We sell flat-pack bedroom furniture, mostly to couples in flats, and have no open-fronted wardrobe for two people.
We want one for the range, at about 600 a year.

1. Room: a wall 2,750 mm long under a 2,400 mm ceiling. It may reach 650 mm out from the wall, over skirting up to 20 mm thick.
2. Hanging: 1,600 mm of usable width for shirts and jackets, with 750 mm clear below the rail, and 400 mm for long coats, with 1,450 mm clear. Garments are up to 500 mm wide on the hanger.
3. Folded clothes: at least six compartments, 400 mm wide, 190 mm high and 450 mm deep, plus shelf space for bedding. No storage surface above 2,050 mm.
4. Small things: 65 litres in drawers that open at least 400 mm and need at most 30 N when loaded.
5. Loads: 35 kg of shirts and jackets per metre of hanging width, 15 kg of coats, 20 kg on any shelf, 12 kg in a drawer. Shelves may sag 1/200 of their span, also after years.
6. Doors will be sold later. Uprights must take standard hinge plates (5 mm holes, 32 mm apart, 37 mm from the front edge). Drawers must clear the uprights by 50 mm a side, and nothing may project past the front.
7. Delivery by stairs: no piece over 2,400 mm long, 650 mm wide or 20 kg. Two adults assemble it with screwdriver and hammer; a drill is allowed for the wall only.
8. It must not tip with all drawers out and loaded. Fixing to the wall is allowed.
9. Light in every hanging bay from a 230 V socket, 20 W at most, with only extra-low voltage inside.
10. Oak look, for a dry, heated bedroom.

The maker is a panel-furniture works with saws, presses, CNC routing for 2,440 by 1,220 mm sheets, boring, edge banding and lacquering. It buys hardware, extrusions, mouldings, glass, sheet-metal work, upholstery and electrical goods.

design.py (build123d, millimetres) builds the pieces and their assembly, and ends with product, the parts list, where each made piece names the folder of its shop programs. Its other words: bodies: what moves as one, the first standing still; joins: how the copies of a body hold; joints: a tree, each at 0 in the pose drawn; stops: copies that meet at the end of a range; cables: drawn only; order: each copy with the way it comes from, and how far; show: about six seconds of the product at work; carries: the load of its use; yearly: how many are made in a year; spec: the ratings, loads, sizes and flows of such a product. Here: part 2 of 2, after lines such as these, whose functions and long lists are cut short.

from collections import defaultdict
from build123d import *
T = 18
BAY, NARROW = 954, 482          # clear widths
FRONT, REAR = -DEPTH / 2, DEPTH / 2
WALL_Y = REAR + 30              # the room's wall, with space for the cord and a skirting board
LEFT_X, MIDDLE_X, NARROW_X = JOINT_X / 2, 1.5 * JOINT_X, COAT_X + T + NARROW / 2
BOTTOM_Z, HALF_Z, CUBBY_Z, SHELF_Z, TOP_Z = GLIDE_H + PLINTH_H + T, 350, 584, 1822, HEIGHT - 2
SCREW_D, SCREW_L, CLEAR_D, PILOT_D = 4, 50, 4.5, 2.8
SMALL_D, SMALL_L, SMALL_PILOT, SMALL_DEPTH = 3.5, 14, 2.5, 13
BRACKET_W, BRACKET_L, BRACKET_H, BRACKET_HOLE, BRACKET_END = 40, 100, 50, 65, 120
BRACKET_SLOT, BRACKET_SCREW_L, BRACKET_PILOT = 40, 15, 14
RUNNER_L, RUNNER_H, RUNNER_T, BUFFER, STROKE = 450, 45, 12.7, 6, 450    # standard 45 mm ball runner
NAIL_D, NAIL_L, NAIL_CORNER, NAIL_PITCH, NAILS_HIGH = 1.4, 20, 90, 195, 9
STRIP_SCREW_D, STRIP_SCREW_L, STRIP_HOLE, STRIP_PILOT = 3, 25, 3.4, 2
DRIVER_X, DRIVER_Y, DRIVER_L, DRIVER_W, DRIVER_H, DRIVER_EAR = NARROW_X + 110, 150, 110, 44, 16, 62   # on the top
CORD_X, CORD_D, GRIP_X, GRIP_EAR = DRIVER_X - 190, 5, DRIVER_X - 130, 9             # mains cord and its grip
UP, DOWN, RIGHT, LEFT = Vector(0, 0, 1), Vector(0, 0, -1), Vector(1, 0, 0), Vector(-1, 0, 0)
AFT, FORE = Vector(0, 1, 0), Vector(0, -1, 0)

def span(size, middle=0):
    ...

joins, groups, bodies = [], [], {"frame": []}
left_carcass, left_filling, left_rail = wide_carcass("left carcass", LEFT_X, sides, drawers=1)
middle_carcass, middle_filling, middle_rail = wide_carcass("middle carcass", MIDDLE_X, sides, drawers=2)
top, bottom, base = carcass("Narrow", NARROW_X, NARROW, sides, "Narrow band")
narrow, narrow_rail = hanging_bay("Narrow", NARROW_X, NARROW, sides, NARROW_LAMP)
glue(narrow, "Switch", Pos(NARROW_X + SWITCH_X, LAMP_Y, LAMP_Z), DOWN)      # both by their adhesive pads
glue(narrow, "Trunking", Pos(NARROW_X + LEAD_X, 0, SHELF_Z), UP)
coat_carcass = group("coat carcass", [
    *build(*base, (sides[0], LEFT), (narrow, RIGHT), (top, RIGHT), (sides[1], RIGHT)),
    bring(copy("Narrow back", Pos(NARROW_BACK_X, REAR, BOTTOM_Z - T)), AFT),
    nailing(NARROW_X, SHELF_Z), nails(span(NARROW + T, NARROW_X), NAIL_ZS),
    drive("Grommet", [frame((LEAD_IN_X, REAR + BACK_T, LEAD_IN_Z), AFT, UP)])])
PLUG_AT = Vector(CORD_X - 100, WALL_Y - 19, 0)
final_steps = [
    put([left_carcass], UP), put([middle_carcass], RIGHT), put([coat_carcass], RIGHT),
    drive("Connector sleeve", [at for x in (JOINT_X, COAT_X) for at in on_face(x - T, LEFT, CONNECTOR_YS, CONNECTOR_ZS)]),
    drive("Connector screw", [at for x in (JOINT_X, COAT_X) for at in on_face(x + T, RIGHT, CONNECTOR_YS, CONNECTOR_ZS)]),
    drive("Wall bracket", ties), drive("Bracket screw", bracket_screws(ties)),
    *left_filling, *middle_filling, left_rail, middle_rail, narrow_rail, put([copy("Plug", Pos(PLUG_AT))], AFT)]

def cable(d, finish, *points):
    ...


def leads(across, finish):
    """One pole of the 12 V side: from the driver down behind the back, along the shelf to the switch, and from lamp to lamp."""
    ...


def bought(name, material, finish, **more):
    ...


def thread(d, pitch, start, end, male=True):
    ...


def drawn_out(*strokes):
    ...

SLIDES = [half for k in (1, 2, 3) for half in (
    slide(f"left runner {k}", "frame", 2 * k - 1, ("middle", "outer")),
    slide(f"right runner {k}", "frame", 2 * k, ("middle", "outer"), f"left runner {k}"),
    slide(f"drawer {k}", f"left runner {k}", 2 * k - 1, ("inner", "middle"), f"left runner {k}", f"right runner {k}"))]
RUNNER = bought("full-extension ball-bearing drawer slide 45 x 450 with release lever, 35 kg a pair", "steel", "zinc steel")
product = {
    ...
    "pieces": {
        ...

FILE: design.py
        "Runner outer": RUNNER,
        "Runner middle": RUNNER,
        "Runner inner": RUNNER,
        "Cam": bought("cam lock housing 15 x 13", "zinc", "nickel"),
        "Cam bolt": bought("cam lock bolt 6 x 34", "steel", "zinc steel", threads=thread(6, -2, 0, -11)),
        "Dowel": bought("fluted beech dowel 8 x 30", "beech", "beech"),

        "Panel screw": {"bought": f"WOOD {SCREW_D}x{SCREW_L}"},
        "Fitting screw": {"bought": f"WOOD {SMALL_D}x{SMALL_L}"},
        "Euro screw": bought("countersunk Euro screw 6.3 x 11", "steel", "nickel", threads=thread(6.3, -2, -1.5, -11)),
        "Strip screw": bought("pan head wood screw 3 x 25", "steel", "zinc steel", threads=thread(3, -1.35, 0, -STRIP_SCREW_L)),
        "Nail": bought(f"nail {NAIL_D} x {NAIL_L}", "steel", "zinc steel"),
        "Glide": bought("furniture glide 15 x 4", "PA6", "black plastic"),
        "Shelf pin": bought("spoon shelf support 5 x 18", "steel", "nickel"),
        "Rail socket": bought("oval rail socket 30 x 15", "zinc", "nickel"),
        "Connector sleeve": bought("cabinet connector sleeve M6 x 28", "steel", "nickel", threads=thread(6, 1, -8, -28, False)),
        "Connector screw": bought("cabinet connector screw M6 x 20", "steel", "nickel", threads=thread(6, 1, 0, -20)),
        "Wall bracket": bought("slotted anti-tip angle bracket 100 x 50 x 40 x 2", "steel", "zinc steel"),
        "Bracket screw": bought("pan head wood screw 4 x 15", "steel", "zinc steel", threads=thread(SCREW_D, -1.8, 0, -BRACKET_SCREW_L)),
        "Wide lamp": bought("linkable LED light bar 880, 12 V 7 W", "aluminium", "white plastic"),
        "Narrow lamp": bought("linkable LED light bar 300, 12 V 3 W", "aluminium", "white plastic"),
        "Switch": bought("self-adhesive touch sensor switch 12 V 3 A", "ABS", "black plastic"),
        "Driver": bought("furniture LED driver power supply 230 V to 12 V 24 W, class II, fused, with thermal cut-out "
                         "and IEC C8 inlet", "PC", "black plastic"),
        "Cord grip": bought("saddle cord grip for a 5 cord", "PA6", "white plastic"),
        "Trunking": bought("self-adhesive mini trunking 12 x 7 x 320", "PVC", "#4a3a2c plastic"),
        "Grommet": bought("split quick-fit rubber grommet for a 10 hole, bore 5", "rubber", "black rubber"),
        "Plug": bought("mains plug CEE 7/16 of a cord set with IEC C7 connector, 230 V 2.5 A", "PVC", "black plastic"),
    },
    "bodies": bodies,
    "joins": joins,
    "joints": [joint for joint, _ in SLIDES],
    "stops": [stop for _, stops in SLIDES for stop in stops],       # the hold-in detent is inside the runners
    "cables": [*leads(-1.5, "black plastic"), *leads(1.5, "black plastic"),
               cable(CORD_D, "black rubber", ((DRIVER_X - DRIVER_L / 2, DRIVER_Y, TOP_Z + DRIVER_H / 2), LEFT),
                     *[((x, DRIVER_Y, TOP_Z + CORD_D / 2), LEFT) for x in span(-20, GRIP_X)],
                     ((CORD_X, REAR - 20, TOP_Z + 8), AFT), ((CORD_X, WALL_Y - 6, TOP_Z - 20), DOWN),
                     ((CORD_X, WALL_Y - 6, 100), DOWN), (PLUG_AT + (17.5, 0, 7), LEFT))],
    "order": groups + final_steps,
    "show": [{"light": True, "seconds": 1},
             {"move": drawn_out(STROKE), "seconds": 1.2},
             {"move": drawn_out(STROKE, STROKE, 200), "seconds": 1.5},
             {"move": drawn_out(0, 0, 0), "seconds": 2}],
    # One of each kind: every wide rail, shelf and drawer has this rating, spread evenly
    "carries": [{"on": [name], "newtons": newtons} for name, newtons in (
        ("Wide rail-2", 400), ("Wide shelf-1", 250), ("Half shelf-1", 250), ("Drawer bottom-3", 150))],
    # It stands on the floor; with its drawers out and loaded it would tip at 9 degrees, so its brackets tie it
    # to the wall, with plugs and screws that the fitter chooses to suit that wall
    "spec": {"size": [NARROW_X + NARROW / 2 + T, WALL_Y - FRONT, TOP_Z + BRACKET_H], "volts": 230, "watts": 17},
}
